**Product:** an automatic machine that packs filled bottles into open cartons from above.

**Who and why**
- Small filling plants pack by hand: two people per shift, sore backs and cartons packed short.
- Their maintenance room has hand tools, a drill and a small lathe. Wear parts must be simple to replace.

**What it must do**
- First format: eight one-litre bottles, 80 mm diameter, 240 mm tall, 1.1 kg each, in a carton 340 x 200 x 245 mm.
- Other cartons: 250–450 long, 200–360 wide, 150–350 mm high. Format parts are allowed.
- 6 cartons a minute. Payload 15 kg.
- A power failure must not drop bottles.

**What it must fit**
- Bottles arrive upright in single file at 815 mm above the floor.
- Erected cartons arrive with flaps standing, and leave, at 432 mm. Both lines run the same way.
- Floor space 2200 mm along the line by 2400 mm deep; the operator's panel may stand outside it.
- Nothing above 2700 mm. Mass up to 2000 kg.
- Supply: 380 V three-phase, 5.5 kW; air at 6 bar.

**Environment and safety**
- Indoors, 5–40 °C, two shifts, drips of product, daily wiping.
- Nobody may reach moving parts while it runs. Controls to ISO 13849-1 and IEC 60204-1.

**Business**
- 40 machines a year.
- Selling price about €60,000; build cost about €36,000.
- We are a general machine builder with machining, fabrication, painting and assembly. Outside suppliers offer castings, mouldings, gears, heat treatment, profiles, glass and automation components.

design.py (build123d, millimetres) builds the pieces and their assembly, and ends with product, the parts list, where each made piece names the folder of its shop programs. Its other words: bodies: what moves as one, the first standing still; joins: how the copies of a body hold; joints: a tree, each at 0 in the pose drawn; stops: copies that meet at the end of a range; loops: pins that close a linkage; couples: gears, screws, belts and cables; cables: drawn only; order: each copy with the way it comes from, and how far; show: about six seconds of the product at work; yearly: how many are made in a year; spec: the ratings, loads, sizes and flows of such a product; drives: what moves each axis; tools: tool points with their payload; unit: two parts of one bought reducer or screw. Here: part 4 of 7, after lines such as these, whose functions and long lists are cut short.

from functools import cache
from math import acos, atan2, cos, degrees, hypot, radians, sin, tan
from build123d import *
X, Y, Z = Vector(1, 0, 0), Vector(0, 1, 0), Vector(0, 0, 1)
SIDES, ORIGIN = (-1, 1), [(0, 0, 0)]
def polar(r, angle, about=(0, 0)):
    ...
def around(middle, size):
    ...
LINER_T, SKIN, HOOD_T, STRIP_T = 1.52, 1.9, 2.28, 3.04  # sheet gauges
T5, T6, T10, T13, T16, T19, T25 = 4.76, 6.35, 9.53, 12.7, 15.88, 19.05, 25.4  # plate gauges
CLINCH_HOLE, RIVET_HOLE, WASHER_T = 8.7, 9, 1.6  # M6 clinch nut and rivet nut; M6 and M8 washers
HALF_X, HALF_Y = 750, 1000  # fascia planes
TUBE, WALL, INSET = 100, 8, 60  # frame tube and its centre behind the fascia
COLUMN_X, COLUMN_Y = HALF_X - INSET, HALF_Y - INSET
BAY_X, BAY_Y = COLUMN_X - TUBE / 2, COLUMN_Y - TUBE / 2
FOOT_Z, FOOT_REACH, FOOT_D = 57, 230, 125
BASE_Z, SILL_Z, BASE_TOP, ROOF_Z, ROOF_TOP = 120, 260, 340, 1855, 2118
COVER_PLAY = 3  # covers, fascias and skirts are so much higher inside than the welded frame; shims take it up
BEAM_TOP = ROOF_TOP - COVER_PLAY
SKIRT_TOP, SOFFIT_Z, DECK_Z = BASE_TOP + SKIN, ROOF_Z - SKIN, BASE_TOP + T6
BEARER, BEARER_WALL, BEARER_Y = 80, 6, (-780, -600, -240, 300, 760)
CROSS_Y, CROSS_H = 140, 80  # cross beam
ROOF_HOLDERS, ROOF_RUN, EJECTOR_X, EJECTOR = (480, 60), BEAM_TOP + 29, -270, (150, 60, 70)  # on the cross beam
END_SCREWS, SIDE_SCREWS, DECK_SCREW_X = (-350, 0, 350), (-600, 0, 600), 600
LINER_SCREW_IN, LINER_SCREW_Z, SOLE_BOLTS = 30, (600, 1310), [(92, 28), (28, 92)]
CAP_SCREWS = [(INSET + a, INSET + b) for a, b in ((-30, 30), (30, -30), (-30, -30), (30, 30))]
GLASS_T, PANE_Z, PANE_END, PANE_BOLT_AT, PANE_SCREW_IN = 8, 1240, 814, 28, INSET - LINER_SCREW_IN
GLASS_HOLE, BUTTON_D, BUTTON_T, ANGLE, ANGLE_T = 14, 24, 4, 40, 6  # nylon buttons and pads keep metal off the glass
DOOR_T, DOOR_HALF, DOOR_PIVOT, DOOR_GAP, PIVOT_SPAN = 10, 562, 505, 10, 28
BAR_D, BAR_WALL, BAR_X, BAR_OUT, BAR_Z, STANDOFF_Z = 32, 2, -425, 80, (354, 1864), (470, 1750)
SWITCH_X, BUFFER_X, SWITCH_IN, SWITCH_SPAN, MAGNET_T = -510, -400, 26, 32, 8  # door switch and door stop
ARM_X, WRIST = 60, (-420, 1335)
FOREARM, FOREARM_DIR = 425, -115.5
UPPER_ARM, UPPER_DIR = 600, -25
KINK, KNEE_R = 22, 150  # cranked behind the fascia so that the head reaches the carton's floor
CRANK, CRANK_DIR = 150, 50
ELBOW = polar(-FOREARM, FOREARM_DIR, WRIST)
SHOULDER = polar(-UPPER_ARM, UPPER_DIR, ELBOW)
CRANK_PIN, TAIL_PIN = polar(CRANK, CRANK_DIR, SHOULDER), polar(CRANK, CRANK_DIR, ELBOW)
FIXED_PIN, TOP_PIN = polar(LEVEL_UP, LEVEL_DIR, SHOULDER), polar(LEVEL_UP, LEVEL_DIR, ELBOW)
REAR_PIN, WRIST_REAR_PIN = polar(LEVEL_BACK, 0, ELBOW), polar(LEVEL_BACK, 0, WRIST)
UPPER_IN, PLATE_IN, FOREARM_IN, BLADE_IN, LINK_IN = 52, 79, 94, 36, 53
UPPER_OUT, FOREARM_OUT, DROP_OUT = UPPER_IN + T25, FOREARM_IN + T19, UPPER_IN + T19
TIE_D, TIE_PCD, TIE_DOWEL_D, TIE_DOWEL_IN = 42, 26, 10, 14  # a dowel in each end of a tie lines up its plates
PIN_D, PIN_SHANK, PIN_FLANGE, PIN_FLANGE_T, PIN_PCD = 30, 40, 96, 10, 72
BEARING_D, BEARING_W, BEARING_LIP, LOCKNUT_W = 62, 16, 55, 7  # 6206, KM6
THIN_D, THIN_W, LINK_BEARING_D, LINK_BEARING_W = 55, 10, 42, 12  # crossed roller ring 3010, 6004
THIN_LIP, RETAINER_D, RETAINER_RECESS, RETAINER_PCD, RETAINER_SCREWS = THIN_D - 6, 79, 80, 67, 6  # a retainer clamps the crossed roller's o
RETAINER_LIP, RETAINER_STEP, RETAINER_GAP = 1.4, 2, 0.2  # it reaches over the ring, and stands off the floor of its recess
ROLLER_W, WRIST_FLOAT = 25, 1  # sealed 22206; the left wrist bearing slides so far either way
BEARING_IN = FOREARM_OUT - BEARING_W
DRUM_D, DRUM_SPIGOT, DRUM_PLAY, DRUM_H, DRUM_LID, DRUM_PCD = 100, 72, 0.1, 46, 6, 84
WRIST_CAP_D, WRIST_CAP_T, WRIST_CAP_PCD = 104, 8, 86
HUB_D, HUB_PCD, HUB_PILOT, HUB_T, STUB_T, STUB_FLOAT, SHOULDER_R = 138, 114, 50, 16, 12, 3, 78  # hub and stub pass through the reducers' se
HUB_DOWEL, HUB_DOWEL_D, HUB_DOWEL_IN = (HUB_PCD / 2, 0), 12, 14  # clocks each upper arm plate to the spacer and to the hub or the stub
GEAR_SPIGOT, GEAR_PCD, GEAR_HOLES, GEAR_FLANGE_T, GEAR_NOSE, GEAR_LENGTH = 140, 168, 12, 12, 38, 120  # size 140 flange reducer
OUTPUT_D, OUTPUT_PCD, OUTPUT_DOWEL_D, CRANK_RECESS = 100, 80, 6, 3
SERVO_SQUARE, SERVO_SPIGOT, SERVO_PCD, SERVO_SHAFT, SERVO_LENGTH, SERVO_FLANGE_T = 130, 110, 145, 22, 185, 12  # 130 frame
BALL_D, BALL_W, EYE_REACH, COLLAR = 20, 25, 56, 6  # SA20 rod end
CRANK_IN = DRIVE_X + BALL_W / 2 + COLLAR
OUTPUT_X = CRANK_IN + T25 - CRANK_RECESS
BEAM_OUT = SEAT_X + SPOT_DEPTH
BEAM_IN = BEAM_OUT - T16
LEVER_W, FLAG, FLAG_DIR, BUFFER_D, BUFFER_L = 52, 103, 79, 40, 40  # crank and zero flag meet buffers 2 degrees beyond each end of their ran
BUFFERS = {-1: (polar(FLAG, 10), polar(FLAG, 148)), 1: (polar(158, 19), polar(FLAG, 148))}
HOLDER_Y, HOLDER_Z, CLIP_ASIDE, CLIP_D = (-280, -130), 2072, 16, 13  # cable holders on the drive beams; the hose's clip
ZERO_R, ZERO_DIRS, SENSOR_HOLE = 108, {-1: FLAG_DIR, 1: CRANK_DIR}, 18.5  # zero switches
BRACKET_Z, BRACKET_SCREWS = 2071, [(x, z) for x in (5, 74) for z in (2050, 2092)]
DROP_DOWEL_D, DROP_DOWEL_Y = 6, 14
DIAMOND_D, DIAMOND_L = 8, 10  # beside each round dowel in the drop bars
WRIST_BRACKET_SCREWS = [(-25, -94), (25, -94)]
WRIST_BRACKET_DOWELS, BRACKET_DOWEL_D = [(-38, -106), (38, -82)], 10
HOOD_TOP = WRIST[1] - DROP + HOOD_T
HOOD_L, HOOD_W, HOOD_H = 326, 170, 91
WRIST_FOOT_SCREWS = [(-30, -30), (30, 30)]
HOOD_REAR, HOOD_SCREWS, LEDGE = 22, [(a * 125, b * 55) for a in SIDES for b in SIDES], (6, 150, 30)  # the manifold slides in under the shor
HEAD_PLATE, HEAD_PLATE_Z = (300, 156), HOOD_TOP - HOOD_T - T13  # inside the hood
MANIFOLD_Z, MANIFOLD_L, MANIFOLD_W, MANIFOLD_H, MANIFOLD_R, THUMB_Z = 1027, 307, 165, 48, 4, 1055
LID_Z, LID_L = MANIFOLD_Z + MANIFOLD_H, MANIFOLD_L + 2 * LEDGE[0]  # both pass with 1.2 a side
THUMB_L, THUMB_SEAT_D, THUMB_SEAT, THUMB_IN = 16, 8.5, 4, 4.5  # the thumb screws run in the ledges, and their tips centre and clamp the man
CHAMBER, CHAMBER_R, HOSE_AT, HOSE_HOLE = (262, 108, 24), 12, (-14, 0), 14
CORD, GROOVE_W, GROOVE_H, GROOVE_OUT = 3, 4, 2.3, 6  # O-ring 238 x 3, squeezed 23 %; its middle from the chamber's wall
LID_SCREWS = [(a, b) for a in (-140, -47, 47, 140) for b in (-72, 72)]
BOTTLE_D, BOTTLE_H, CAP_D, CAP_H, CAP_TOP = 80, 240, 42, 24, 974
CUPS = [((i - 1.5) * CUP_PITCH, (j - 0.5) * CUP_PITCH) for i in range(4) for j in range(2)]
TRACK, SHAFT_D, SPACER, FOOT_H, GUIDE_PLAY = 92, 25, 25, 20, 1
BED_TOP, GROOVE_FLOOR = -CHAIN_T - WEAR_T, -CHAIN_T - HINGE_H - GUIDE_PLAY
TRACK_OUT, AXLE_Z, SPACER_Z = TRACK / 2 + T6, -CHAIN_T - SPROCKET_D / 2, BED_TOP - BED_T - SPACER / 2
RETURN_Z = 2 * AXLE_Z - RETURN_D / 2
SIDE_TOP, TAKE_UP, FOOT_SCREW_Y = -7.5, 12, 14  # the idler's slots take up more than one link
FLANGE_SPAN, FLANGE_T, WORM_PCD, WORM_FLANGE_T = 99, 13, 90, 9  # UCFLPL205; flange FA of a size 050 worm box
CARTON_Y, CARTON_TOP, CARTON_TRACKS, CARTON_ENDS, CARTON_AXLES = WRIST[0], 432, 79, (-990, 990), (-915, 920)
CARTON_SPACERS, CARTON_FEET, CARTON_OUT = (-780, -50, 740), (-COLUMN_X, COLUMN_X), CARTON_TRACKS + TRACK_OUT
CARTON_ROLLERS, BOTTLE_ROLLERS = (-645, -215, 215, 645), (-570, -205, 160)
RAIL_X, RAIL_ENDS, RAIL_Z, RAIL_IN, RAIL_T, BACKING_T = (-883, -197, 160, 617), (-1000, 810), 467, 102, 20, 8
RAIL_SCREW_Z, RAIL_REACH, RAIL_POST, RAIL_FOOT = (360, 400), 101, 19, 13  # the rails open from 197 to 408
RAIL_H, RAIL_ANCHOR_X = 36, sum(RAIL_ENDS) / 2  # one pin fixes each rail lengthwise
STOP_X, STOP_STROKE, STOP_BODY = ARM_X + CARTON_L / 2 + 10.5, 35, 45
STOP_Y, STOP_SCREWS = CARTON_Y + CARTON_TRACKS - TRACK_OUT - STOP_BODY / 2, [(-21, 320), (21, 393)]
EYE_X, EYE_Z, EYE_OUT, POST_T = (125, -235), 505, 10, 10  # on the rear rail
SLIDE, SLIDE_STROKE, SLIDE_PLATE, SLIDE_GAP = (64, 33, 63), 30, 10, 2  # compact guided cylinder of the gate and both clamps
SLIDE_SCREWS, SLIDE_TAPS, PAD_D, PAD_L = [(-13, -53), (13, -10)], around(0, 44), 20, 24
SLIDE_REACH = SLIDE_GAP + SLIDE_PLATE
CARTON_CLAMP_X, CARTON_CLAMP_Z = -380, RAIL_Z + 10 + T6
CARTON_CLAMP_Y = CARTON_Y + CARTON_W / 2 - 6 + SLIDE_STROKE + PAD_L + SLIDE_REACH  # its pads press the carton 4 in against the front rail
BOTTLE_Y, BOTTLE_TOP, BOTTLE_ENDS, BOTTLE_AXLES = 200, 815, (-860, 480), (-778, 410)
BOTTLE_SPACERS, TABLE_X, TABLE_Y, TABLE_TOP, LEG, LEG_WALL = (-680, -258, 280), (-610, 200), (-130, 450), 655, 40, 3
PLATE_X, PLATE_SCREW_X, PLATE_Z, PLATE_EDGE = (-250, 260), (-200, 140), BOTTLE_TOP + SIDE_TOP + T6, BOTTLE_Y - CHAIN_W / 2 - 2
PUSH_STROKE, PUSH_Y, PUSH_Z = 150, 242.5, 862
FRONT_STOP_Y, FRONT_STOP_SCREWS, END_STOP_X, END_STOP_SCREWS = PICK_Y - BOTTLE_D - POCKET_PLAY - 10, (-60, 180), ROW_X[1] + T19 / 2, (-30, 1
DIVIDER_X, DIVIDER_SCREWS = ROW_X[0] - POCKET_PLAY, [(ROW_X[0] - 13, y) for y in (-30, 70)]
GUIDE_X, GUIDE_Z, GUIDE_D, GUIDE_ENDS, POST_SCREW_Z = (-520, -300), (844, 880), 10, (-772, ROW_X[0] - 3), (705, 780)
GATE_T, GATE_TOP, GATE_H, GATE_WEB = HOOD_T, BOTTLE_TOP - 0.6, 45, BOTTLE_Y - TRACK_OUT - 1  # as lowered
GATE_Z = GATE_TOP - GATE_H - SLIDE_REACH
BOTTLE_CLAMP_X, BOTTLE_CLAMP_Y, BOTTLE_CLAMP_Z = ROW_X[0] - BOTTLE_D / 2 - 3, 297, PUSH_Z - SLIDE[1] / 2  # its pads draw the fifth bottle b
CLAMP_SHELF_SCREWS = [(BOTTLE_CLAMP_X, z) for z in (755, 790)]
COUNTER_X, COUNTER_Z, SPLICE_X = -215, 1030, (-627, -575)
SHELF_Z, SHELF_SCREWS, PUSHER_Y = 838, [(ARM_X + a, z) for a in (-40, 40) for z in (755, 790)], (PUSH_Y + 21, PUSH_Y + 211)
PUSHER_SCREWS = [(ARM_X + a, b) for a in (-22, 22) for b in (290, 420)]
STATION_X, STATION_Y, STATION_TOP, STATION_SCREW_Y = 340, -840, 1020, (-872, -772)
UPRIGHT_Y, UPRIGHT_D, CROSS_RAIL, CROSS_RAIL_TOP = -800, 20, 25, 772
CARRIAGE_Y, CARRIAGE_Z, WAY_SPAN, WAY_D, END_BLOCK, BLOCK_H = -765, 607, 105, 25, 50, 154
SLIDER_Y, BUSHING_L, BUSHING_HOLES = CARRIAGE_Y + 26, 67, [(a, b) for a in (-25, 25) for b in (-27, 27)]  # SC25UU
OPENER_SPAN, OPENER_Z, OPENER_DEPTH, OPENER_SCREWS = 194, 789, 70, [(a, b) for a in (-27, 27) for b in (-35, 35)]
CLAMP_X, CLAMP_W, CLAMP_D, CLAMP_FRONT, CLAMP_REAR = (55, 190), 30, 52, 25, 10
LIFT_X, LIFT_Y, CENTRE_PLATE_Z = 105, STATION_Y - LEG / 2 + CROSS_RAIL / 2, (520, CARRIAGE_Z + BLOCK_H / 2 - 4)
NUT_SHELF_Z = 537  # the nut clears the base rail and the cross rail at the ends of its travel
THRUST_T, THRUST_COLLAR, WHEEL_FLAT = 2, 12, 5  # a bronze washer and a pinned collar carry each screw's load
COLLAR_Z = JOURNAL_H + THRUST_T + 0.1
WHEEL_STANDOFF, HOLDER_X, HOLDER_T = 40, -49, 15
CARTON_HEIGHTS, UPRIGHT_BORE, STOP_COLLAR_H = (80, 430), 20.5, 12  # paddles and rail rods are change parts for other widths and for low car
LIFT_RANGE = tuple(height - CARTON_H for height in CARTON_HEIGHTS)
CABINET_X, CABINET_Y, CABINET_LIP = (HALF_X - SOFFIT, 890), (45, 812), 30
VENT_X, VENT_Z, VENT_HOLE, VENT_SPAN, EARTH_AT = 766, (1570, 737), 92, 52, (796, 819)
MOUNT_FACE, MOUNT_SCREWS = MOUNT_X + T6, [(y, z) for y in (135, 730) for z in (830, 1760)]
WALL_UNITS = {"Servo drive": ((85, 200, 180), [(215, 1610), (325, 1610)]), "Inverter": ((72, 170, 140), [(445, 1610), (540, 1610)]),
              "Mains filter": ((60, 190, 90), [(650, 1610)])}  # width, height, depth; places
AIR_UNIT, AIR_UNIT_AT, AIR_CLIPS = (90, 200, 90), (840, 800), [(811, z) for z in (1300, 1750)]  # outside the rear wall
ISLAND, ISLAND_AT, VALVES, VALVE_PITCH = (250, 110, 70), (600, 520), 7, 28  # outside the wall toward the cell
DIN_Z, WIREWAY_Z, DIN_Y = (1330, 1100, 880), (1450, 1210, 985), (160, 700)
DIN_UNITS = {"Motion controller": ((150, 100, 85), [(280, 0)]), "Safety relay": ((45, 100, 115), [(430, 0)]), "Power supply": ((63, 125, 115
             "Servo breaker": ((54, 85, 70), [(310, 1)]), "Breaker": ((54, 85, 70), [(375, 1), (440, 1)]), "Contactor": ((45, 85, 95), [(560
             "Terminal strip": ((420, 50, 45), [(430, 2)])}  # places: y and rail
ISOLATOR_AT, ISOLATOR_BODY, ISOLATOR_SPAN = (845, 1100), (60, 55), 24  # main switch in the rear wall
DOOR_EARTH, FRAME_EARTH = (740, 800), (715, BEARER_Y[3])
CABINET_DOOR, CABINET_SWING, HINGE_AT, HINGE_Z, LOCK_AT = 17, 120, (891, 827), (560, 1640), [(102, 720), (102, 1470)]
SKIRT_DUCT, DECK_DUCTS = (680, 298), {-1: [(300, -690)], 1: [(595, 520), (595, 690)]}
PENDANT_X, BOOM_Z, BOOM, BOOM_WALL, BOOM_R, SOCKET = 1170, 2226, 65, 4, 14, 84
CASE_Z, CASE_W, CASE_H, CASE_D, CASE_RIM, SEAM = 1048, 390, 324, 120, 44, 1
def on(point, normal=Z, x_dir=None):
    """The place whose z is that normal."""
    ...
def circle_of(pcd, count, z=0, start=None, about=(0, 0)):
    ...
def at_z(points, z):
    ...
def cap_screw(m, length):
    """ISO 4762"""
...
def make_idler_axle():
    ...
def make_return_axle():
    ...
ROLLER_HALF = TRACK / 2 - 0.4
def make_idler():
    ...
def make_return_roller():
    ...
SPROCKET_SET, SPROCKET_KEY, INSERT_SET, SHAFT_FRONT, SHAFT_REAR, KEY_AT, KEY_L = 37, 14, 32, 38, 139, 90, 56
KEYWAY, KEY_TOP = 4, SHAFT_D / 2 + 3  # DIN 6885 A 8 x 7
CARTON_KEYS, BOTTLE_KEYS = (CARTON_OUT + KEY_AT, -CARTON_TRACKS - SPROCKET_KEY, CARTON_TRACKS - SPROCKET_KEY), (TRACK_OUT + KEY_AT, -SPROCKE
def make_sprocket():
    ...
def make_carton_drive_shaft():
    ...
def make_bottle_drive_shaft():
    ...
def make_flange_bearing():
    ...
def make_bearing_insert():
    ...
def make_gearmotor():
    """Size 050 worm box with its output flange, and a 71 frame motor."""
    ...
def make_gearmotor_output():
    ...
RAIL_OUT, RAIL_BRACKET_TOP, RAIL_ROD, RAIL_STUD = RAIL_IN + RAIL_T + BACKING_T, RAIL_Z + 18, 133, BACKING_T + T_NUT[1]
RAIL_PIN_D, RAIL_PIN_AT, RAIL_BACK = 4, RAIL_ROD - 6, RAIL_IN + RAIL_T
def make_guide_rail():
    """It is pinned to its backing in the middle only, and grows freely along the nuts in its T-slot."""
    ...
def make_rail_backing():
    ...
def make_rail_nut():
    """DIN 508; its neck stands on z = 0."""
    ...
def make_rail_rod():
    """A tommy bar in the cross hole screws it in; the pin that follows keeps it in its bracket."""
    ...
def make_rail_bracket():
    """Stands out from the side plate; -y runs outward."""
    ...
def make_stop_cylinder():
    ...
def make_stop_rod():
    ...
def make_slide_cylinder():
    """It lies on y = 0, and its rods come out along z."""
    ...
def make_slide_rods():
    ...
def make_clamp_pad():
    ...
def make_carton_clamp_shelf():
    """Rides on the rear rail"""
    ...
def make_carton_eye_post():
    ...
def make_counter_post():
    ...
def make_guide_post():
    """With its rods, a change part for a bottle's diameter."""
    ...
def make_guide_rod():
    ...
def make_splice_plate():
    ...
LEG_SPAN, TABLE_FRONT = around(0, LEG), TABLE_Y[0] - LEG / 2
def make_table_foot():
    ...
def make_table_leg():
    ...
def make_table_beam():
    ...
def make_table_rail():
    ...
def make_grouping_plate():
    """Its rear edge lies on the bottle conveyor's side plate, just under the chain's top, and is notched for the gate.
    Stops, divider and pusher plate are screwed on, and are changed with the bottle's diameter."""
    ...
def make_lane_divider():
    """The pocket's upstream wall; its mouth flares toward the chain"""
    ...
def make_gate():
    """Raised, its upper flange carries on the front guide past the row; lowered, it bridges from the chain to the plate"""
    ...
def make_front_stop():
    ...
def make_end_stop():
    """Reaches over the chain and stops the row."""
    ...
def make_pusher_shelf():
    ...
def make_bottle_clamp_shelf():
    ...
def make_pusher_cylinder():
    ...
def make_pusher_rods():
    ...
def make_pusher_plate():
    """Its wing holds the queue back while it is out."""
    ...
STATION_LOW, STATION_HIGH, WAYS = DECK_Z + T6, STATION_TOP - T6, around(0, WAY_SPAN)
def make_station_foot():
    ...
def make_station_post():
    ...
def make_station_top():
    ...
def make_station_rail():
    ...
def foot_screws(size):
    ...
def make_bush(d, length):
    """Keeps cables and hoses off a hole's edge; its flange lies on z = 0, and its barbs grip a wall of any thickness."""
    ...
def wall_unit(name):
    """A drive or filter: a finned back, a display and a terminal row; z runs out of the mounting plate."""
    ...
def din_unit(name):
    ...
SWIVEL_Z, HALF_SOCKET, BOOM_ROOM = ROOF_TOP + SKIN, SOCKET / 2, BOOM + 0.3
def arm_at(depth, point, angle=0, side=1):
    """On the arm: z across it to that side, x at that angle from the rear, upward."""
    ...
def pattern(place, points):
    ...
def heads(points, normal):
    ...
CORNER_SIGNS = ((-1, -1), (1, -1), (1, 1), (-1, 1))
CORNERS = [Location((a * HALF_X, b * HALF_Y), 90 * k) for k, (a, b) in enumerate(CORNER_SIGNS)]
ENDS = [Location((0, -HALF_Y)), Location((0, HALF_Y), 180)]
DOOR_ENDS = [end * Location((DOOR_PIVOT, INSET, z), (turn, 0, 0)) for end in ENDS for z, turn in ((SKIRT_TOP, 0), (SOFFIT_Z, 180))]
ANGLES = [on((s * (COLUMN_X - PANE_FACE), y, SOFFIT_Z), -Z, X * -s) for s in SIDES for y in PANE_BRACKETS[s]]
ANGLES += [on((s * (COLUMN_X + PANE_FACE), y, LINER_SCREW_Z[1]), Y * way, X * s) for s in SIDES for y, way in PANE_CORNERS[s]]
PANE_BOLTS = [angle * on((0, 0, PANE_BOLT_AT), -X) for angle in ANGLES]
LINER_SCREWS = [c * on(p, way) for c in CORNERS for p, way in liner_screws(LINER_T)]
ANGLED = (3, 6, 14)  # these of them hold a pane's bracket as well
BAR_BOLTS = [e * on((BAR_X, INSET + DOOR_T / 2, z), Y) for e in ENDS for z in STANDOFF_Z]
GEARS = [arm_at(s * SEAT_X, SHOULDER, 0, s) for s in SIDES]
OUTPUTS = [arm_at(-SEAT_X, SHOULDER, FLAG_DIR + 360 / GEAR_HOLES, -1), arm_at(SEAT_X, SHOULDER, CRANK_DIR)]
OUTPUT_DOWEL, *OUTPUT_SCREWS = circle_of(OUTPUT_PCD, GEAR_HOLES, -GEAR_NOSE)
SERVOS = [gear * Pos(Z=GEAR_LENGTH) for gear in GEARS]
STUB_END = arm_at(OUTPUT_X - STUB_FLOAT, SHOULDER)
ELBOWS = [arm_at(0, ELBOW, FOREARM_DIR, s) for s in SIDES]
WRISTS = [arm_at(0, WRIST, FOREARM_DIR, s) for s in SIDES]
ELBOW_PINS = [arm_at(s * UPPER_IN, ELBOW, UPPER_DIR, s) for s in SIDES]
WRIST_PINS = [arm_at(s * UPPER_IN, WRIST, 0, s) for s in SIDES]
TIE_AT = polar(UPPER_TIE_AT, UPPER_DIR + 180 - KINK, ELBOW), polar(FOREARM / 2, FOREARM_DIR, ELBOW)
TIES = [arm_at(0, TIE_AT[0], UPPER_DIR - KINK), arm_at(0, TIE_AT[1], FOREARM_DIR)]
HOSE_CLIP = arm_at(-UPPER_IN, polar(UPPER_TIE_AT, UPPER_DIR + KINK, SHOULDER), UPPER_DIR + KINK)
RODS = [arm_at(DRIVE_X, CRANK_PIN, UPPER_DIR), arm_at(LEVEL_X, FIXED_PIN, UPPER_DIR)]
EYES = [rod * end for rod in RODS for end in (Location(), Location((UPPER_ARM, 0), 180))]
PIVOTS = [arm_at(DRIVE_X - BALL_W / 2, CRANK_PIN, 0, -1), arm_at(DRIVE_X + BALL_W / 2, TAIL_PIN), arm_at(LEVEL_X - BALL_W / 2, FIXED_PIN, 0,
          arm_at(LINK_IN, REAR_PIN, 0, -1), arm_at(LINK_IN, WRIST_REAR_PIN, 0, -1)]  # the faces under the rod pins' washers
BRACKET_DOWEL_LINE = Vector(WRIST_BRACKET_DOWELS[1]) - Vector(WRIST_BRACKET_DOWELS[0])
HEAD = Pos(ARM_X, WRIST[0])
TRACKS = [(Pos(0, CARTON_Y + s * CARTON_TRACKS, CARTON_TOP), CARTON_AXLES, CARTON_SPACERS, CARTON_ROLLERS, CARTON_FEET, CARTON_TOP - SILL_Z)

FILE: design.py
TRACKS += [(Pos(0, BOTTLE_Y, BOTTLE_TOP), BOTTLE_AXLES, BOTTLE_SPACERS, BOTTLE_ROLLERS, TABLE_X, BOTTLE_TOP - TABLE_TOP)]
RETURNS = [track * on((x, 0, RETURN_Z), Y) for track, _, _, rollers, *_ in TRACKS for x in rollers]
SHAFTS = [(Vector(CARTON_AXLES[1], CARTON_Y, CARTON_TOP + AXLE_Z), CARTON_OUT), (Vector(BOTTLE_AXLES[1], BOTTLE_Y, BOTTLE_TOP + AXLE_Z), TRACK_OUT)]
SPROCKETS = [track * on((axles[1], 0, AXLE_Z), -Y) for track, axles, *_ in TRACKS]
FLANGES = [on(p - Y * half, -Y) for p, half in SHAFTS]
GEARMOTORS = [on(p + Y * half, Y, -X) for p, half in SHAFTS]  # they hang below the widest carton
FLANGE_BOLTS = [p * Location(q, 90) for p in FLANGES for q in circle_of(FLANGE_SPAN, 2, start=0)]
GEARMOTOR_BOLTS = [p * Pos(q) for p in GEARMOTORS for q in circle_of(WORM_PCD, 4)]
RAILS = [Location((0, CARTON_Y, RAIL_Z), (turn, 0, 0)) for turn in (0, 180)]
RAIL_RODS = [rail * on((x, -RAIL_OUT, 0), -Y) for rail in RAILS for x in RAIL_X]
RAIL_BRACKETS = [Location((x, CARTON_Y + s * CARTON_OUT), 90 + 90 * s) for s in SIDES for x in RAIL_X]
GUIDE_POSTS = [Location((x, BOTTLE_Y + s * TRACK_OUT), 90 - 90 * s) for s in SIDES for x in GUIDE_X]
SLIDES = [Location((ARM_X, BOTTLE_Y - TRACK_OUT, GATE_Z), 180), on((BOTTLE_CLAMP_X, BOTTLE_CLAMP_Y, BOTTLE_CLAMP_Z), -Y), on((CARTON_CLAMP_X, CARTON_CLAMP_Y, CARTON_CLAMP_Z), -Y)]
RAISED = Pos(Z=SLIDE_STROKE)  # the gate
CARRIAGE = Pos(0, CARRIAGE_Y, CARRIAGE_Z)
OPENER_X = around(ARM_X, 2 * OPENER_SPAN)
OPENERS = [on((x, SLIDER_Y, OPENER_Z), -Y) for x in OPENER_X]
PADDLES = [Location((x, CARTON_Y, OPENER_Z), turn) for x, turn in zip(OPENER_X, (0, 180))]
BUSHINGS = [CARRIAGE * Pos(x, 0, z) for x in OPENER_X for z in WAYS]
WAY_BLOCKS = (-STATION_X, STATION_X, *CLAMP_X)
LEADS = [Pos(LIFT_X, LIFT_Y, CROSS_RAIL_TOP), on((-STATION_X - END_BLOCK / 2 - WHEEL_STANDOFF, CARRIAGE_Y, CARRIAGE_Z), -X, Z)]
LEAD_NUTS = [on((LIFT_X, LIFT_Y, NUT_SHELF_Z), -Z), on((OPENER_X[0] + HOLDER_X, CARRIAGE_Y, CARRIAGE_Z), -X)]
WHEELS = [lead * Pos(Z=COLLAR_Z + THRUST_COLLAR) for lead in LEADS]
COLLARS = [Pos(-STATION_X, UPRIGHT_Y, CARRIAGE_Z + z) for z in (LIFT_RANGE[0] - BLOCK_H / 2 - STOP_COLLAR_H, LIFT_RANGE[1] + BLOCK_H / 2)]
LENGTH_RANGE = (-STATION_X + END_BLOCK / 2 - (OPENER_X[0] + HOLDER_X), CLAMP_X[0] - CLAMP_W / 2 - OPENER_X[0] - BUSHING_L / 2)
BUSHES = [on((COLUMN_X, CROSS_Y, ROOF_TOP + SKIN)), on((HALF_X, *SKIRT_DUCT), X), *heads(at_z(DECK_DUCTS[-1] + DECK_DUCTS[1], DECK_Z), Z)]
PANEL = on((MOUNT_FACE, 0, 0), X)
DOOR_FACE = CABINET_X[1] + CABINET_DOOR
LOCKS = [on((DOOR_FACE, *p), X) for p in LOCK_AT]
AIR_SIDE, ISLAND_SIDE = on((AIR_UNIT_AT[0], CABINET_Y[1], AIR_UNIT_AT[1]), Y, -X), on((CABINET_X[0], *ISLAND_AT), -X, -Y)
WALL_SCREWS = [place * Pos(0, y) for place, size in ((AIR_SIDE, AIR_UNIT), (ISLAND_SIDE, ISLAND)) for y in foot_screws(size)]
CLIPS = [HOSE_CLIP, *[on((x, CABINET_Y[1], z), Y, -Z) for x, z in AIR_CLIPS]]
ISOLATOR = on((ISOLATOR_AT[0], CABINET_Y[1], ISOLATOR_AT[1]), Y)
EARTH_STUDS = [on((EARTH_AT[0], CABINET_Y[0], EARTH_AT[1]), -Y), on((DOOR_FACE, *DOOR_EARTH), X)]
PENDANT, CASE = Pos(PENDANT_X, -COLUMN_Y), Pos(PENDANT_X, -COLUMN_Y, CASE_Z)
CASE_FACE = 3 - CASE_D / 2
ZERO_AT = {s: polar(ZERO_R, ZERO_DIRS[s], SHOULDER) for s in SIDES}
CARTON_EYES = [on((x, CARTON_Y + RAIL_OUT - EYE_OUT, EYE_Z), Y) for x in EYE_X]

SENSORS = [arm_at(-OUTPUT_X - 2, ZERO_AT[-1], 0, -1), arm_at(CRANK_IN + T25 + 2, ZERO_AT[1]), CARTON_EYES[0], on((COUNTER_X, BOTTLE_Y + TRACK_OUT - EYE_OUT, COUNTER_Z), Y), CARTON_EYES[1]]


def wall_units(name):
    piece = wall_unit(name)
    return [PANEL * Pos(y, z) * piece for y, z in WALL_UNITS[name][1]]


def din_units(name):
    piece = din_unit(name)
    return [PANEL * Pos(y, DIN_Z[rail]) * piece for y, rail in DIN_UNITS[name][1]]


def copies(piece, places):
    return [place * piece for place in places]


if __name__ == "__main__":
    assembly = Compound(children=[
        *copies(make_column(), CORNERS),  # Column
        *copies(make_foot_plate(), [c * Pos(Z=FOOT_Z) for c in CORNERS]),  # Foot plate
        *copies(make_column_cap(), [c * Pos(Z=ROOF_TOP - T10) for c in CORNERS]),  # Column cap
        *copies(make_gusset(), [on((a * BAY_X, b * COLUMN_Y, FOOT_Z + T25), Y * a, X * -a) for a, b in CORNER_SIGNS]),  # Gusset
        *copies(make_base_end_beam(), ENDS),  # Base end beam
        *copies(make_base_side_beam(), [Pos(s * COLUMN_X) for s in SIDES]),  # Base side beam
        *copies(make_bearer(), [Pos(0, y) for y in BEARER_Y]),  # Bearer
        ENDS[0] * make_front_roof_beam(),  # Front roof beam-1
        ENDS[1] * make_rear_roof_beam(),  # Rear roof beam-1
        Pos(-COLUMN_X) * make_left_roof_beam(),  # Left roof beam-1
        Pos(COLUMN_X) * make_right_roof_beam(),  # Right roof beam-1
        make_cross_beam(),  # Cross beam-1
        arm_at(-BEAM_OUT, SHOULDER) * make_drive_beam(),  # Drive beam-1
        arm_at(BEAM_IN, SHOULDER) * make_right_drive_beam(),  # Right drive beam-1
        *copies(make_levelling_foot(), [c * Pos(INSET, INSET) for c in CORNERS]),  # Levelling foot
        *copies(nut(24, 36, 12), [c * Pos(INSET, INSET, FOOT_Z - 12) for c in CORNERS]),  # Foot nut

        *copies(make_post_cover(), CORNERS),  # Post cover
        *copies(make_post_lid(), [CORNERS[k] * Pos(Z=ROOF_TOP) for k in (0, 2, 3)]),  # Post lid
        CORNERS[1] * Pos(Z=ROOF_TOP) * make_pendant_post_lid(),  # Pendant post lid-1
        *copies(button_screw(8, 12), [CORNERS[k] * Pos(*p, SWIVEL_Z) for k in (0, 2, 3) for p in CAP_SCREWS[:2]]),  # Lid screw
        *copies(make_post_sole(), [c * Pos(Z=SOLE_Z - SKIN) for c in CORNERS]),  # Post sole
        *copies(ring(8.4, 16, COVER_PLAY), [c * Pos(p) for c in CORNERS for p in at_z(SOLE_BOLTS, SOLE_Z)]),  # Sole shim
        *copies(hex_bolt(8, 25), [c * on(p, -Z) for c in CORNERS for p in at_z(SOLE_BOLTS, SOLE_Z - SKIN)]),  # Sole bolt
        *copies(make_clinch_nut(), [c * on(p, -way) for c in CORNERS for p, way in liner_screws(-STRIP_T)]),  # Clinch nut
        *copies(make_post_liner(), CORNERS),  # Post liner
        *copies(button_screw(6, 10), [p for k, p in enumerate(LINER_SCREWS) if k not in ANGLED]),  # Liner screw
        *copies(make_end_fascia(), ENDS),  # End fascia
        Pos(-COLUMN_X) * make_left_fascia(),  # Left fascia-1
        Pos(COLUMN_X) * make_right_fascia(),  # Right fascia-1
        *copies(ring(6.4, 18, COVER_PLAY), SHIMS := [e * Pos(x, INSET, BEAM_TOP) for e in ENDS for x in END_SCREWS] + [Pos(s * COLUMN_X, y, BEAM_TOP) for s in SIDES for y in SIDE_SCREWS]),  # Fascia shim
        *copies(button_screw(6, 16), [p * Pos(Z=COVER_PLAY + SKIN) for p in SHIMS]),  # Fascia screw
        *copies(make_end_skirt(), ENDS),  # End skirt
        Pos(-COLUMN_X) * make_left_skirt(),  # Left skirt-1
        Pos(COLUMN_X) * make_right_skirt(),  # Right skirt-1
        *copies(button_screw(6, 10), [e * Pos(x, INSET + 25, SKIRT_TOP) for e in ENDS for x in END_SCREWS] + [Pos(s * COLUMN_X, y, SKIRT_TOP) for s in SIDES for y in BEARER_Y[:4 - s]]),  # Skirt screw
        Pos(Z=BASE_TOP) * make_front_deck(),  # Front deck-1
        Pos(Z=BASE_TOP) * make_rear_deck(),  # Rear deck-1
        *copies(button_screw(6, 16), [Pos(s * DECK_SCREW_X, y, DECK_Z) for y in BEARER_Y for s in SIDES]),  # Deck screw
        Pos(-COLUMN_X) * pane(-1, PANE_END),  # Left pane-1
        Pos(COLUMN_X) * pane(1, CABINET_Y[0] - 3),  # Right pane-1
        *copies(make_pane_bracket(), ANGLES),  # Pane bracket
        *copies(button_screw(6, 16), [angle * Pos(PANE_SCREW_IN - PANE_FACE, 0, ANGLE_T) for angle in ANGLES]),  # Pane bracket screw
        ANGLES[-1] * on((PANE_SCREW_IN - PANE_FACE, 0, -SKIN), -Z) * nut(6, 10, 5.2),  # Pane bracket nut-1
        *copies(ring(6.4, BUTTON_D, WASHER_T), PANE_BOLTS),  # Pane pad
        *copies(glass_button(6, GLASS_T), [p * Pos(Z=WASHER_T + GLASS_T) for p in PANE_BOLTS]),  # Pane button
        *copies(button_screw(6, 20), [p * Pos(Z=WASHER_T + GLASS_T + BUTTON_T) for p in PANE_BOLTS]),  # Pane screw
        *copies(make_door_glass(), ENDS),  # Door glass
        *copies(make_door_patch(), DOOR_ENDS),  # Door patch
        *copies(make_door_pivot(), DOOR_ENDS),  # Door pivot
        *copies(button_screw(6, 12), [p * Pos(0, s * PIVOT_SPAN, 1.8) for p in DOOR_ENDS for s in SIDES]),  # Door pivot screw
        *copies(make_door_bar(), [e * Pos(BAR_X, INSET - BAR_OUT) for e in ENDS]),  # Door bar
        *copies(make_bar_plug(), [e * on((BAR_X, INSET - BAR_OUT, z), Z * s) for e in ENDS for z, s in zip(BAR_Z, SIDES)]),  # Bar plug
        *copies(make_bar_standoff(), [p * on((0, 0, -DOOR_T - WASHER_T), -Z) for p in BAR_BOLTS]),  # Bar standoff
        *copies(ring(8.4, BUTTON_D, WASHER_T), [p * Pos(Z=-DOOR_T - WASHER_T) for p in BAR_BOLTS]),  # Bar pad
        *copies(glass_button(8, DOOR_T), BAR_BOLTS),  # Bar button
        *copies(button_screw(8, 30), [p * Pos(Z=BUTTON_T) for p in BAR_BOLTS]),  # Bar screw
        *copies(soffit_block(MAGNET_T + 1), [e * Pos(SWITCH_X, INSET + SWITCH_IN, SOFFIT_Z) for e in ENDS]),  # Door switch
        *copies(soffit_block(0), [e * Pos(BUFFER_X, INSET + SWITCH_IN, SOFFIT_Z) for e in ENDS]),  # Door stop
        *copies(button_screw(5, 12), [e * on(p, -Z) for e in ENDS for p in switch_screws(SOFFIT_Z - 5)]),  # Door switch screw
        *copies(make_door_magnet(), [e * on((SWITCH_X, INSET + DOOR_T / 2, SOFFIT_Z - 22), Y) for e in ENDS]),  # Door magnet

        *copies(make_reducer_case(), GEARS),  # Reducer case
        *copies(make_reducer_output(), OUTPUTS),  # Reducer output
        *copies(make_reducer_input(), GEARS),  # Reducer input
        *copies(cap_screw(6, 25), [p for g, s in zip(GEARS, SIDES) for p in pattern(g, reducer_screws(s, GEAR_FLANGE_T))]),  # Reducer screw
        *copies(make_servo_case(), SERVOS),  # Servo stator
        *copies(make_servo_rotor(), SERVOS),  # Servo rotor
        *copies(parallel_key(6, 6, 36), [s * MOTOR_KEY for s in SERVOS]),  # Motor key
        *copies(cap_screw(8, 25), [p for g in SERVOS for p in pattern(g, circle_of(SERVO_PCD, 4, SERVO_FLANGE_T))]),  # Servo screw
        *copies(make_sensor(), SENSORS[:2]),  # Zero switch
        *copies(make_sensor(), SENSORS[2:]),  # Photocell
        *copies(nut(18, 24, 4), [arm_at(s * depth, ZERO_AT[s], 0, s) for s in SIDES for depth in (BEAM_IN - 4, BEAM_OUT)] + [eye * Pos(Z=EYE_OUT + z) for eye in SENSORS[2:] for z in (-4, POST_T)]),  # Sensor nut
        arm_at(T13 - OUTPUT_X, SHOULDER, UPPER_DIR) * make_drive_hub(),  # Drive hub-1
        arm_at(-OUTPUT_X, SHOULDER, FLAG_DIR) * make_zero_flag(),  # Zero flag-1
        *copies(cap_screw(8, 45), [OUTPUTS[0] * Pos(Z=-T13 - HUB_T) * on(p, -Z) for p in OUTPUT_SCREWS]),  # Hub screw
        *copies(diamond_pin(OUTPUT_DOWEL_D, 17, 22), [output * on(OUTPUT_DOWEL, -Z, OUTPUT_DOWEL[:2]) for output in OUTPUTS]),  # Output dowel
        *copies(make_axis_buffer(), [arm_at(s * BEAM_IN, (SHOULDER[0] + y, SHOULDER[1] + z), 0, -s) for s in SIDES for y, z in BUFFERS[s]]),  # Axis buffer
        *copies(diamond_pin(HUB_DOWEL_D, HUB_DOWEL_IN, 36), [arm_at(s * UPPER_IN, SHOULDER, UPPER_DIR, s) * Pos(HUB_DOWEL) for s in SIDES]),  # Shoulder dowel
        *copies(dowel(TIE_DOWEL_D, 30), [arm_at(s * (half - TIE_DOWEL_IN), at, 0, s) for half, at in zip((UPPER_IN, FOREARM_IN), TIE_AT) for s in SIDES]),  # Tie dowel
        arm_at(-UPPER_IN, SHOULDER, UPPER_DIR) * make_shoulder_spacer(),  # Shoulder spacer-1
        arm_at(UPPER_OUT, SHOULDER, UPPER_DIR) * make_shoulder_stub(),  # Shoulder stub-1
        *copies(cap_screw(10, 180), pattern(arm_at(UPPER_OUT, SHOULDER, UPPER_DIR), circle_of(HUB_PCD, 6, STUB_T))),  # Shoulder bolt
        *copies(make_upper_arm_plate(), [arm_at(depth, SHOULDER, UPPER_DIR) for depth in (-UPPER_OUT, UPPER_IN)]),  # Upper arm plate
        TIES[0] * make_upper_arm_tie(),  # Upper arm tie-1
        *copies(button_screw(6, 35), [p for s in SIDES for p in pattern(arm_at(s * UPPER_OUT, TIE_AT[0], UPPER_DIR - KINK, s), circle_of(TIE_PCD, 4))]),  # Upper tie screw
        *copies(make_elbow_pin(), ELBOW_PINS),  # Elbow pin
        *copies(hex_bolt(8, 30), [pin * on(p, -Z) for pin in ELBOW_PINS for p in circle_of(PIN_PCD, 4, -PIN_FLANGE_T)]),  # Elbow pin bolt
        arm_at(CRANK_IN, SHOULDER, CRANK_DIR) * make_crank(),  # Crank-1
        *copies(cap_screw(8, 35), [OUTPUTS[1] * Pos(Z=CRANK_RECESS - T25) * on(p, -Z) for p in OUTPUT_SCREWS]),  # Crank screw
        *copies(inner_ring(PIN_D, BEARING_D, BEARING_W), BEARINGS := [e * Pos(Z=BEARING_IN + k * BEARING_W) for e in ELBOWS for k in (0, 1)] + [w * Pos(Z=BEARING_IN) for w in WRISTS]),  # Bearing inner
        *copies(outer_ring(PIN_D, BEARING_D, BEARING_W), BEARINGS),  # Bearing outer
        STUB_END * Pos(Z=-ROLLER_W) * inner_ring(PIN_D, BEARING_D, ROLLER_W),  # Roller bearing inner-1
        STUB_END * Pos(Z=-ROLLER_W) * outer_ring(PIN_D, BEARING_D, ROLLER_W),  # Roller bearing outer-1
        STUB_END * make_circlip(),  # Circlip-1
        *copies(make_locknut(), [e * Pos(Z=FOREARM_OUT + BEARING_W) for e in ELBOWS] + [w * Pos(Z=FOREARM_OUT) for w in WRISTS]),  # Locknut
        ELBOWS[0] * Pos(Z=THIN_IN) * make_long_spacer(),  # Long spacer-1
        ELBOWS[1] * Pos(Z=THIN_IN + THIN_W) * make_short_spacer(),  # Short spacer-1
        ELBOWS[1] * Pos(Z=THIN_IN) * inner_ring(PIN_D, THIN_D, THIN_W),  # Thin bearing inner-1
        ELBOWS[1] * Pos(Z=THIN_IN) * outer_ring(PIN_D, THIN_D, THIN_W),  # Thin bearing outer-1
        arm_at(PLATE_IN, ELBOW) * make_elbow_plate(),  # Elbow plate-1
        arm_at(THIN_IN, ELBOW) * make_bearing_retainer(),  # Bearing retainer-1
        *copies(flush_screw(4, 10), [arm_at(THIN_IN, ELBOW) * on(p, -Z) for p in circle_of(RETAINER_PCD, RETAINER_SCREWS, -RETAINER_LIP)]),  # Retainer screw
        ELBOWS[0] * Pos(Z=FOREARM_IN) * make_left_forearm_plate(),  # Left forearm plate-1
        ELBOWS[1] * Pos(Z=FOREARM_IN) * make_right_forearm_plate(),  # Right forearm plate-1
        TIES[1] * make_forearm_tie(),  # Forearm tie-1
        *copies(make_bush(HOSE_HOLE, TIE_D), [t * on((-TIE_D / 2, 0, HOSE_AT[0]), -X) for t in TIES]),  # Tie bush
        *copies(make_hose_clip(), CLIPS),  # Hose clip
        *copies(button_screw(6, 12), [clip * Pos(Z=2) for clip in CLIPS]),  # Hose clip screw
        *copies(make_cable_holder(), [arm_at(s * BEAM_OUT, (y, HOLDER_Z), 0, s) for s in SIDES for y in HOLDER_Y] + [Pos(x, CROSS_Y, BEAM_TOP) for x in ROOF_HOLDERS]),  # Cable holder
        *copies(button_screw(6, 30), [p for s in SIDES for p in pattern(arm_at(s * FOREARM_OUT, TIE_AT[1], FOREARM_DIR, s), circle_of(TIE_PCD, 4))]),  # Forearm tie screw
        *copies(make_elbow_drum(), [e * Pos(Z=FOREARM_IN) for e in ELBOWS]),  # Elbow drum
        *copies(make_elbow_cap(), [e * Pos(Z=FOREARM_IN + DRUM_H) for e in ELBOWS]),  # Elbow cap
        *copies(flush_screw(5, 45), [p for e in ELBOWS for p in pattern(e, circle_of(DRUM_PCD, 6, FOREARM_IN + DRUM_H + DRUM_LID))]),  # Elbow cap screw
        WRISTS[1] * Pos(Z=FOREARM_OUT) * ring(50, BEARING_D, WRIST_FLOAT),  # Wrist shim-1
        *copies(make_wrist_cap(), [w * Pos(Z=FOREARM_OUT) for w in WRISTS]),  # Wrist cap
        *copies(hex_bolt(8, 25), [p for w in WRISTS for p in pattern(w, circle_of(WRIST_CAP_PCD, 4, FOREARM_OUT + WRIST_CAP_T))]),  # Wrist cap bolt
        *copies(make_wrist_pin(), WRIST_PINS),  # Wrist pin
        *copies(hex_bolt(8, 40), [pin * on(p, -Z) for pin in WRIST_PINS for p in circle_of(PIN_PCD, 4, -PIN_FLANGE_T)]),  # Wrist pin bolt
        *copies(nylon_nut(8), [p for pin in WRIST_PINS for p in pattern(pin, circle_of(PIN_PCD, 4, T19))]),  # Wrist pin nut
        arm_at(-DROP_OUT, WRIST) * make_left_drop_bar(),  # Left drop bar-1
        arm_at(UPPER_IN, WRIST) * make_right_drop_bar(),  # Right drop bar-1
        arm_at(DROP_OUT, WRIST) * make_wrist_bracket(),  # Wrist bracket-1
        *copies(button_screw(8, 30), pattern(arm_at(DROP_OUT + T16, WRIST), WRIST_BRACKET_SCREWS)),  # Wrist bracket screw
        arm_at(UPPER_IN + 2, WRIST) * Pos(WRIST_BRACKET_DOWELS[0]) * dowel(BRACKET_DOWEL_D, 32),  # Wrist bracket dowel-1
        arm_at(DROP_OUT, WRIST) * on(WRIST_BRACKET_DOWELS[1], Z, BRACKET_DOWEL_LINE) * diamond_pin(DIAMOND_D, DIAMOND_L, DIAMOND_L),  # Wrist bracket diamond pin-1
        arm_at(LINK_IN, REAR_PIN, FOREARM_DIR) * make_lower_link(),  # Lower link-1
        *copies(inner_ring(BALL_D, LINK_BEARING_D, LINK_BEARING_W), LINK_ENDS := [arm_at(LINK_IN, p) for p in (REAR_PIN, WRIST_REAR_PIN)]),  # Link bearing inner
        *copies(outer_ring(BALL_D, LINK_BEARING_D, LINK_BEARING_W), LINK_ENDS),  # Link bearing outer
        arm_at(BLADE_IN, FIXED_PIN) * make_levelling_bracket(),  # Levelling bracket-1
        on((ARM_X, T13 - BAY_Y, 0), -Y) * make_bracket_foot(),  # Bracket foot-1
        *copies(cap_screw(8, 25), heads([(ARM_X + x, T13 - BAY_Y, z) for x, z in BRACKET_SCREWS], Y)),  # Bracket screw
        *copies(make_rod(), RODS),  # Rod
        *copies(make_rod_end(), EYES),  # Rod end
        *copies(make_rod_end_ball(), EYES),  # Rod end ball
        *copies(nut(20, 30, 10), [e * on((EYE_REACH, 0, 0), -X) for e in EYES]),  # Rod nut
        *copies(make_rod_sleeve(), [arm_at(CRANK_IN, CRANK_PIN, 0, -1), arm_at(FOREARM_OUT, TAIL_PIN), arm_at(BLADE_IN, FIXED_PIN, 0, -1)]),  # Rod sleeve
        arm_at(PLATE_IN, TOP_PIN, 0, -1) * make_top_sleeve(),  # Top sleeve-1
        arm_at(PLATE_IN, REAR_PIN, 0, -1) * make_elbow_link_sleeve(),  # Elbow link sleeve-1
        arm_at(DROP_OUT, WRIST_REAR_PIN, 0, -1) * make_wrist_link_sleeve(),  # Wrist link sleeve-1
        *copies(ring(13, 24, 2.5), PIVOTS),  # Pivot washer
        PIVOTS[0] * Pos(Z=2.5) * cap_screw(12, 50),  # Crank pivot screw-1
        PIVOTS[1] * Pos(Z=2.5) * cap_screw(12, 50),  # Tail pivot screw-1
        PIVOTS[2] * Pos(Z=2.5) * cap_screw(12, 45),  # Fixed pivot screw-1
        PIVOTS[3] * Pos(Z=2.5) * cap_screw(12, 90),  # Top pivot screw-1
        PIVOTS[4] * Pos(Z=2.5) * cap_screw(12, 40),  # Rear pivot screw-1
        PIVOTS[5] * Pos(Z=2.5) * cap_screw(12, 35),  # Wrist pivot screw-1

        HEAD * Pos(Z=HEAD_PLATE_Z) * make_head_plate(),  # Head plate-1
        *copies(flush_screw(8, 30), [HEAD * on(p, -Z) for p in at_z(DROP_SCREWS, HEAD_PLATE_Z)]),  # Drop bar screw
        *copies(dowel(DROP_DOWEL_D, 24), pattern(HEAD, at_z(DROP_DOWELS[::2], HEAD_PLATE_Z + 0.5))),  # Drop bar dowel
        *copies(diamond_pin(DIAMOND_D, DIAMOND_L, DIAMOND_L), [HEAD * on(p, -Z, Y) for p in at_z(DROP_DOWELS[1::2], HEAD_PLATE_Z + T13)]),  # Drop bar diamond pin
        HEAD * Pos(Z=HOOD_TOP) * make_hood(),  # Hood-1
        *copies(button_screw(5, 12), pattern(HEAD, at_z(HOOD_SCREWS, HOOD_TOP))),  # Hood screw
        HEAD * Pos(Z=HOOD_TOP) * make_wrist_foot(),  # Wrist foot-1
        *copies(flush_screw(5, 20), pattern(HEAD, at_z(WRIST_FOOT_SCREWS, HOOD_TOP + T10))),  # Wrist foot screw
        *copies(make_ledge(), [HEAD * Pos(s * (HOOD_L / 2 - HOOD_T - LEDGE[0] / 2)) for s in SIDES]),  # Ledge
        HEAD * Pos(Z=MANIFOLD_Z) * make_manifold(),  # Manifold-1
        HEAD * Pos(Z=LID_Z - GROOVE_H + CORD / 2) * make_manifold_seal(),  # Manifold seal-1
        HEAD * Pos(Z=LID_Z) * make_manifold_lid(),  # Manifold lid-1
        *copies(cap_screw(5, 16), pattern(HEAD, at_z(LID_SCREWS, LID_Z + T6))),  # Manifold screw
        HEAD * Pos(*HOSE_AT, LID_Z + T6) * make_hose_fitting(),  # Hose fitting-1
        HEAD * Pos(*HOSE_AT, HOOD_TOP + T10) * make_bush(HOSE_HOLE, 27),  # Hose bush-1
        *copies(make_thumb_screw(), [HEAD * on((s * (MANIFOLD_L / 2 - THUMB_IN + THUMB_L), 0, THUMB_Z), X * s) for s in SIDES]),  # Thumb screw
        *copies(make_flow_valve(), pattern(HEAD, at_z(CUPS, LID_Z - CHAMBER[2]))),  # Flow valve
        *copies(make_cup_stem(), pattern(HEAD, at_z(CUPS, MANIFOLD_Z))),  # Cup stem
        *copies(make_suction_cup(), pattern(HEAD, at_z(CUPS, CAP_TOP))),  # Suction cup
        *copies(make_bottle(), pattern(HEAD, at_z(CUPS, CAP_TOP))),  # Bottle
        *copies(make_bottle_cap(), pattern(HEAD, at_z(CUPS, CAP_TOP))),  # Bottle cap
        Pos(ARM_X, CARTON_Y, CARTON_TOP) * make_carton(),  # Carton-1

        *copies(make_carton_side_plate(), [t[0] * Pos(0, y) for t in TRACKS[:2] for y in (-TRACK_OUT, TRACK / 2)]),  # Carton side plate
        *copies(make_bottle_side_plate(), [TRACKS[2][0] * Pos(0, y) for y in (-TRACK_OUT, TRACK / 2)]),  # Bottle side plate
        *copies(make_track_spacer(), [t * Pos(x, 0, SPACER_Z) for t, axles, spacers, *_ in TRACKS for x in spacers]),  # Track spacer
        *copies(make_track_foot(), [t * Pos(x, 0, FOOT_H / 2 - depth) for t, *_, feet, depth in TRACKS for x in feet]),  # Track foot
        *copies(make_idler_axle(), [t * on((axles[0], 0, AXLE_Z), Y) for t, axles, *_ in TRACKS]),  # Idler axle
        *copies(make_idler(), [t * on((axles[0], 0, AXLE_Z), Y) for t, axles, *_ in TRACKS]),  # Idler
        *copies(make_return_axle(), RETURNS),  # Return axle
        *copies(make_return_roller(), [p * Pos(Z=-ROLLER_HALF) for p in RETURNS]),  # Return roller
        *copies(button_screw(8, 20), [t * on((x, s * TRACK_OUT, z), Y * s) for t, axles, spacers, rollers, feet, depth in TRACKS for s in SIDES for x, z in [(axles[0], AXLE_Z), *cross_bars(depth, spacers, feet, rollers)]]),  # Track screw
        *copies(flush_screw(6, 30), [t * Pos(x, s * FOOT_SCREW_Y, FOOT_H - depth) for t, *_, feet, depth in TRACKS for x in feet for s in SIDES]),  # Track foot screw
        *copies(make_carton_bed(), [t[0] for t in TRACKS[:2]]),  # Carton bed
        TRACKS[2][0] * make_bottle_bed(),  # Bottle bed-1
        *copies(flush_screw(6, 30), [t * Pos(x, 0, BED_TOP) for t, axles, spacers, *_ in TRACKS for x in spacers]),  # Bed screw
        *copies(make_carton_wear_strip(), [t[0] for t in TRACKS[:2]]),  # Carton wear strip
        TRACKS[2][0] * make_bottle_wear_strip(),  # Bottle wear strip-1
        *copies(flush_screw(6, 16), [t * Pos(p) for t, axles, *_ in TRACKS for p in wear_screws(axles, GROOVE_FLOOR)]),  # Wear strip screw
        *copies(slat_chain(CARTON_AXLES), [t[0] for t in TRACKS[:2]]),  # Carton chain
        TRACKS[2][0] * slat_chain(BOTTLE_AXLES),  # Bottle chain-1
        Pos(SHAFTS[0][0]) * make_carton_drive_shaft(),  # Carton drive shaft-1
        Pos(SHAFTS[1][0]) * make_bottle_drive_shaft(),  # Bottle drive shaft-1

        *copies(parallel_key(8, 7, KEY_L), [Pos(p + Y * y + Z * (SHAFT_D / 2 - KEYWAY)) for (p, _), keys in zip(SHAFTS, (CARTON_KEYS, BOTTLE_KEYS)) for y in keys]),  # Key
        *copies(make_sprocket(), SPROCKETS),  # Sprocket
        *copies(set_screw(6, 10), [p * on((0, KEY_TOP + 10, SPROCKET_SET), Y) for p in SPROCKETS]),  # Sprocket screw
        *copies(make_flange_bearing(), FLANGES),  # Flange bearing
        *copies(make_bearing_insert(), FLANGES),  # Bearing insert
        *copies(set_screw(6, 8), [p * on((0, SHAFT_D / 2 + 8, INSERT_SET), Y) for p in FLANGES]),  # Insert screw
        *copies(make_gearmotor(), GEARMOTORS),  # Gearmotor
        *copies(make_gearmotor_output(), [on(p + Y * half, Y) for p, half in SHAFTS]),  # Gearmotor output
        *copies(hex_bolt(10, 35), [p * on((0, 0, -T6), -Z) for p in FLANGE_BOLTS]),  # Flange bolt
        *copies(hex_bolt(10, 30), [p * on((0, 0, -T6), -Z) for p in GEARMOTOR_BOLTS]),  # Gearmotor bolt
        *copies(nylon_nut(10), [p * Pos(Z=FLANGE_T) for p in FLANGE_BOLTS] + [p * Pos(Z=WORM_FLANGE_T) for p in GEARMOTOR_BOLTS]),  # Flange nut
        *copies(make_guide_rail(), RAILS),  # Guide rail
        *copies(make_rail_backing(), RAILS),  # Rail backing
        *copies(make_rail_rod(), RAIL_RODS),  # Rail rod
        *copies(make_rail_nut(), [rail * on((x, -RAIL_BACK, 0), Y) for rail in RAILS for x in RAIL_X]),  # Rail nut
        *copies(ring(2.4, RAIL_PIN_D, 26), [rail * on((RAIL_ANCHOR_X, -RAIL_OUT, 0), Y) for rail in RAILS]),  # Rail anchor pin
        *copies(ring(2.4, RAIL_PIN_D, 18), [r * on((-9, 0, RAIL_PIN_AT), X) for r in RAIL_RODS]),  # Rail pin
        *copies(make_rail_bracket(), RAIL_BRACKETS),  # Rail bracket
        *copies(button_screw(6, 20), [b * on((0, -RAIL_FOOT, z), -Y) for b in RAIL_BRACKETS for z in RAIL_SCREW_Z]),  # Rail bracket screw
        *copies(cap_screw(6, 16), [b * Pos(0, -RAIL_REACH - RAIL_POST / 2, RAIL_Z + 6 + 16) for b in RAIL_BRACKETS]),  # Rail clamp screw
        Pos(STOP_X, STOP_Y) * make_stop_cylinder(),  # Stop cylinder-1
        Pos(STOP_X, STOP_Y) * make_stop_rod(),  # Stop rod-1
        *copies(button_screw(6, 16), heads([(STOP_X + x, STOP_Y + STOP_BODY / 2 + T6, z) for x, z in STOP_SCREWS], Y)),  # Stop screw
        *copies(make_carton_eye_post(), [Pos(x, CARTON_Y + RAIL_OUT) for x in EYE_X]),  # Carton eye post
        make_carton_clamp_shelf(),  # Carton clamp shelf-1
        *copies(make_slide_cylinder(), SLIDES),  # Slide cylinder
        *copies(make_slide_rods(), [RAISED * SLIDES[0], *SLIDES[1:]]),  # Slide rods
        *copies(cap_screw(5, 40), [p * on((x, SLIDE[1], z), Y) for p in SLIDES for x, z in SLIDE_SCREWS]),  # Slide screw
        *copies(make_clamp_pad(), [p * Pos(x, SLIDE[1] / 2, SLIDE_REACH) for p in SLIDES[1:] for x in SLIDE_TAPS]),  # Clamp pad
        RAISED * make_gate(),  # Gate-1
        *copies(button_screw(5, 10), [RAISED * SLIDES[0] * Pos(x, SLIDE[1] / 2, SLIDE_REACH + GATE_T) for x in SLIDE_TAPS]),  # Gate screw
        make_bottle_clamp_shelf(),  # Bottle clamp shelf-1
        Pos(COUNTER_X, BOTTLE_Y + TRACK_OUT) * make_counter_post(),  # Counter post-1
        *copies(make_guide_post(), GUIDE_POSTS),  # Guide post
        *copies(button_screw(6, 16), [p * on((0, POST_T, z), Y) for p in [*GUIDE_POSTS, Pos(COUNTER_X, BOTTLE_Y + TRACK_OUT)] for z in POST_SCREW_Z]),  # Post screw
        *copies(make_guide_rod(), [Pos(0, BOTTLE_Y + s * (TRACK_OUT - GUIDE_D / 2), z) for s in SIDES for z in GUIDE_Z]),  # Guide rod
        Pos(0, BOTTLE_Y - TRACK_OUT) * make_splice_plate(),  # Splice plate-1
        *copies(button_screw(6, 10), heads([(x, BOTTLE_Y - TRACK_OUT - STRIP_T, z) for x in SPLICE_X for z in POST_SCREW_Z], -Y)),  # Splice screw
        *copies(make_table_foot(), [Pos(x, y, DECK_Z) for x in TABLE_X for y in TABLE_Y]),  # Table foot
        *copies(make_table_leg(), [Pos(x, y) for x in TABLE_X for y in TABLE_Y]),  # Table leg
        *copies(make_table_beam(), [Pos(x) for x in TABLE_X]),  # Table beam
        *copies(make_table_rail(), [Pos(0, TABLE_Y[0], TABLE_TOP - LEG / 2), Location((0, TABLE_Y[1], 420), (180, 0, 0))]),  # Table rail
        *copies(ring(6, RIVET_HOLE, 14), heads([(x, BOTTLE_Y + s * FOOT_SCREW_Y, TABLE_TOP) for x in TABLE_X for s in SIDES], -Z) + heads([(x, TABLE_FRONT, TABLE_TOP - LEG / 2) for x in PLATE_SCREW_X], Y)),  # Rivet nut
        *copies(button_screw(6, 12), heads(at_z(TABLE_SCREWS + STATION_SCREWS, DECK_Z + T6), Z)),  # Anchor screw
        make_grouping_plate(),  # Grouping plate-1
        *copies(button_screw(6, 20), heads([(x, TABLE_FRONT - T6, TABLE_TOP - LEG / 2) for x in PLATE_SCREW_X], -Y)),  # Grouping plate screw
        Pos(Z=PLATE_Z) * make_lane_divider(),  # Lane divider-1
        *copies(button_screw(6, 25), heads(at_z(DIVIDER_SCREWS, PLATE_Z + T19), Z)),  # Divider screw
        Pos(0, FRONT_STOP_Y, PLATE_Z) * make_front_stop(),  # Front stop-1
        *copies(button_screw(6, 40), [Pos(x, FRONT_STOP_Y, PLATE_Z + 30) for x in FRONT_STOP_SCREWS]),  # Front stop screw
        Pos(END_STOP_X, 0, PLATE_Z) * make_end_stop(),  # End stop-1
        *copies(cap_screw(6, 55), [Pos(END_STOP_X, y, PLATE_Z + 45) for y in END_STOP_SCREWS]),  # End stop screw
        make_pusher_shelf(),  # Pusher shelf-1
        *copies(button_screw(6, 16), heads([(x, BOTTLE_Y + TRACK_OUT + T6, z) for x, z in SHELF_SCREWS + CLAMP_SHELF_SCREWS], Y)),  # Shelf screw
        make_pusher_cylinder(),  # Pusher cylinder-1
        make_pusher_rods(),  # Pusher rods-1
        *copies(cap_screw(6, 55), heads(at_z(PUSHER_SCREWS, 2 * PUSH_Z - SHELF_Z), Z)),  # Pusher cylinder screw
        make_pusher_plate(),  # Pusher plate-1
        *copies(flush_screw(6, 16), heads([(ARM_X + s * 20, PUSH_Y, PUSH_Z) for s in SIDES], -Y)),  # Pusher plate screw

        *copies(make_station_foot(), [Pos(s * STATION_X, 0, DECK_Z) for s in SIDES]),  # Station foot
        *copies(make_station_post(), [Pos(s * STATION_X, STATION_Y) for s in SIDES]),  # Station post
        *copies(make_station_top(), [Pos(s * STATION_X, 0, STATION_HIGH) for s in SIDES]),  # Station top
        make_station_rail(),  # Station rail-1
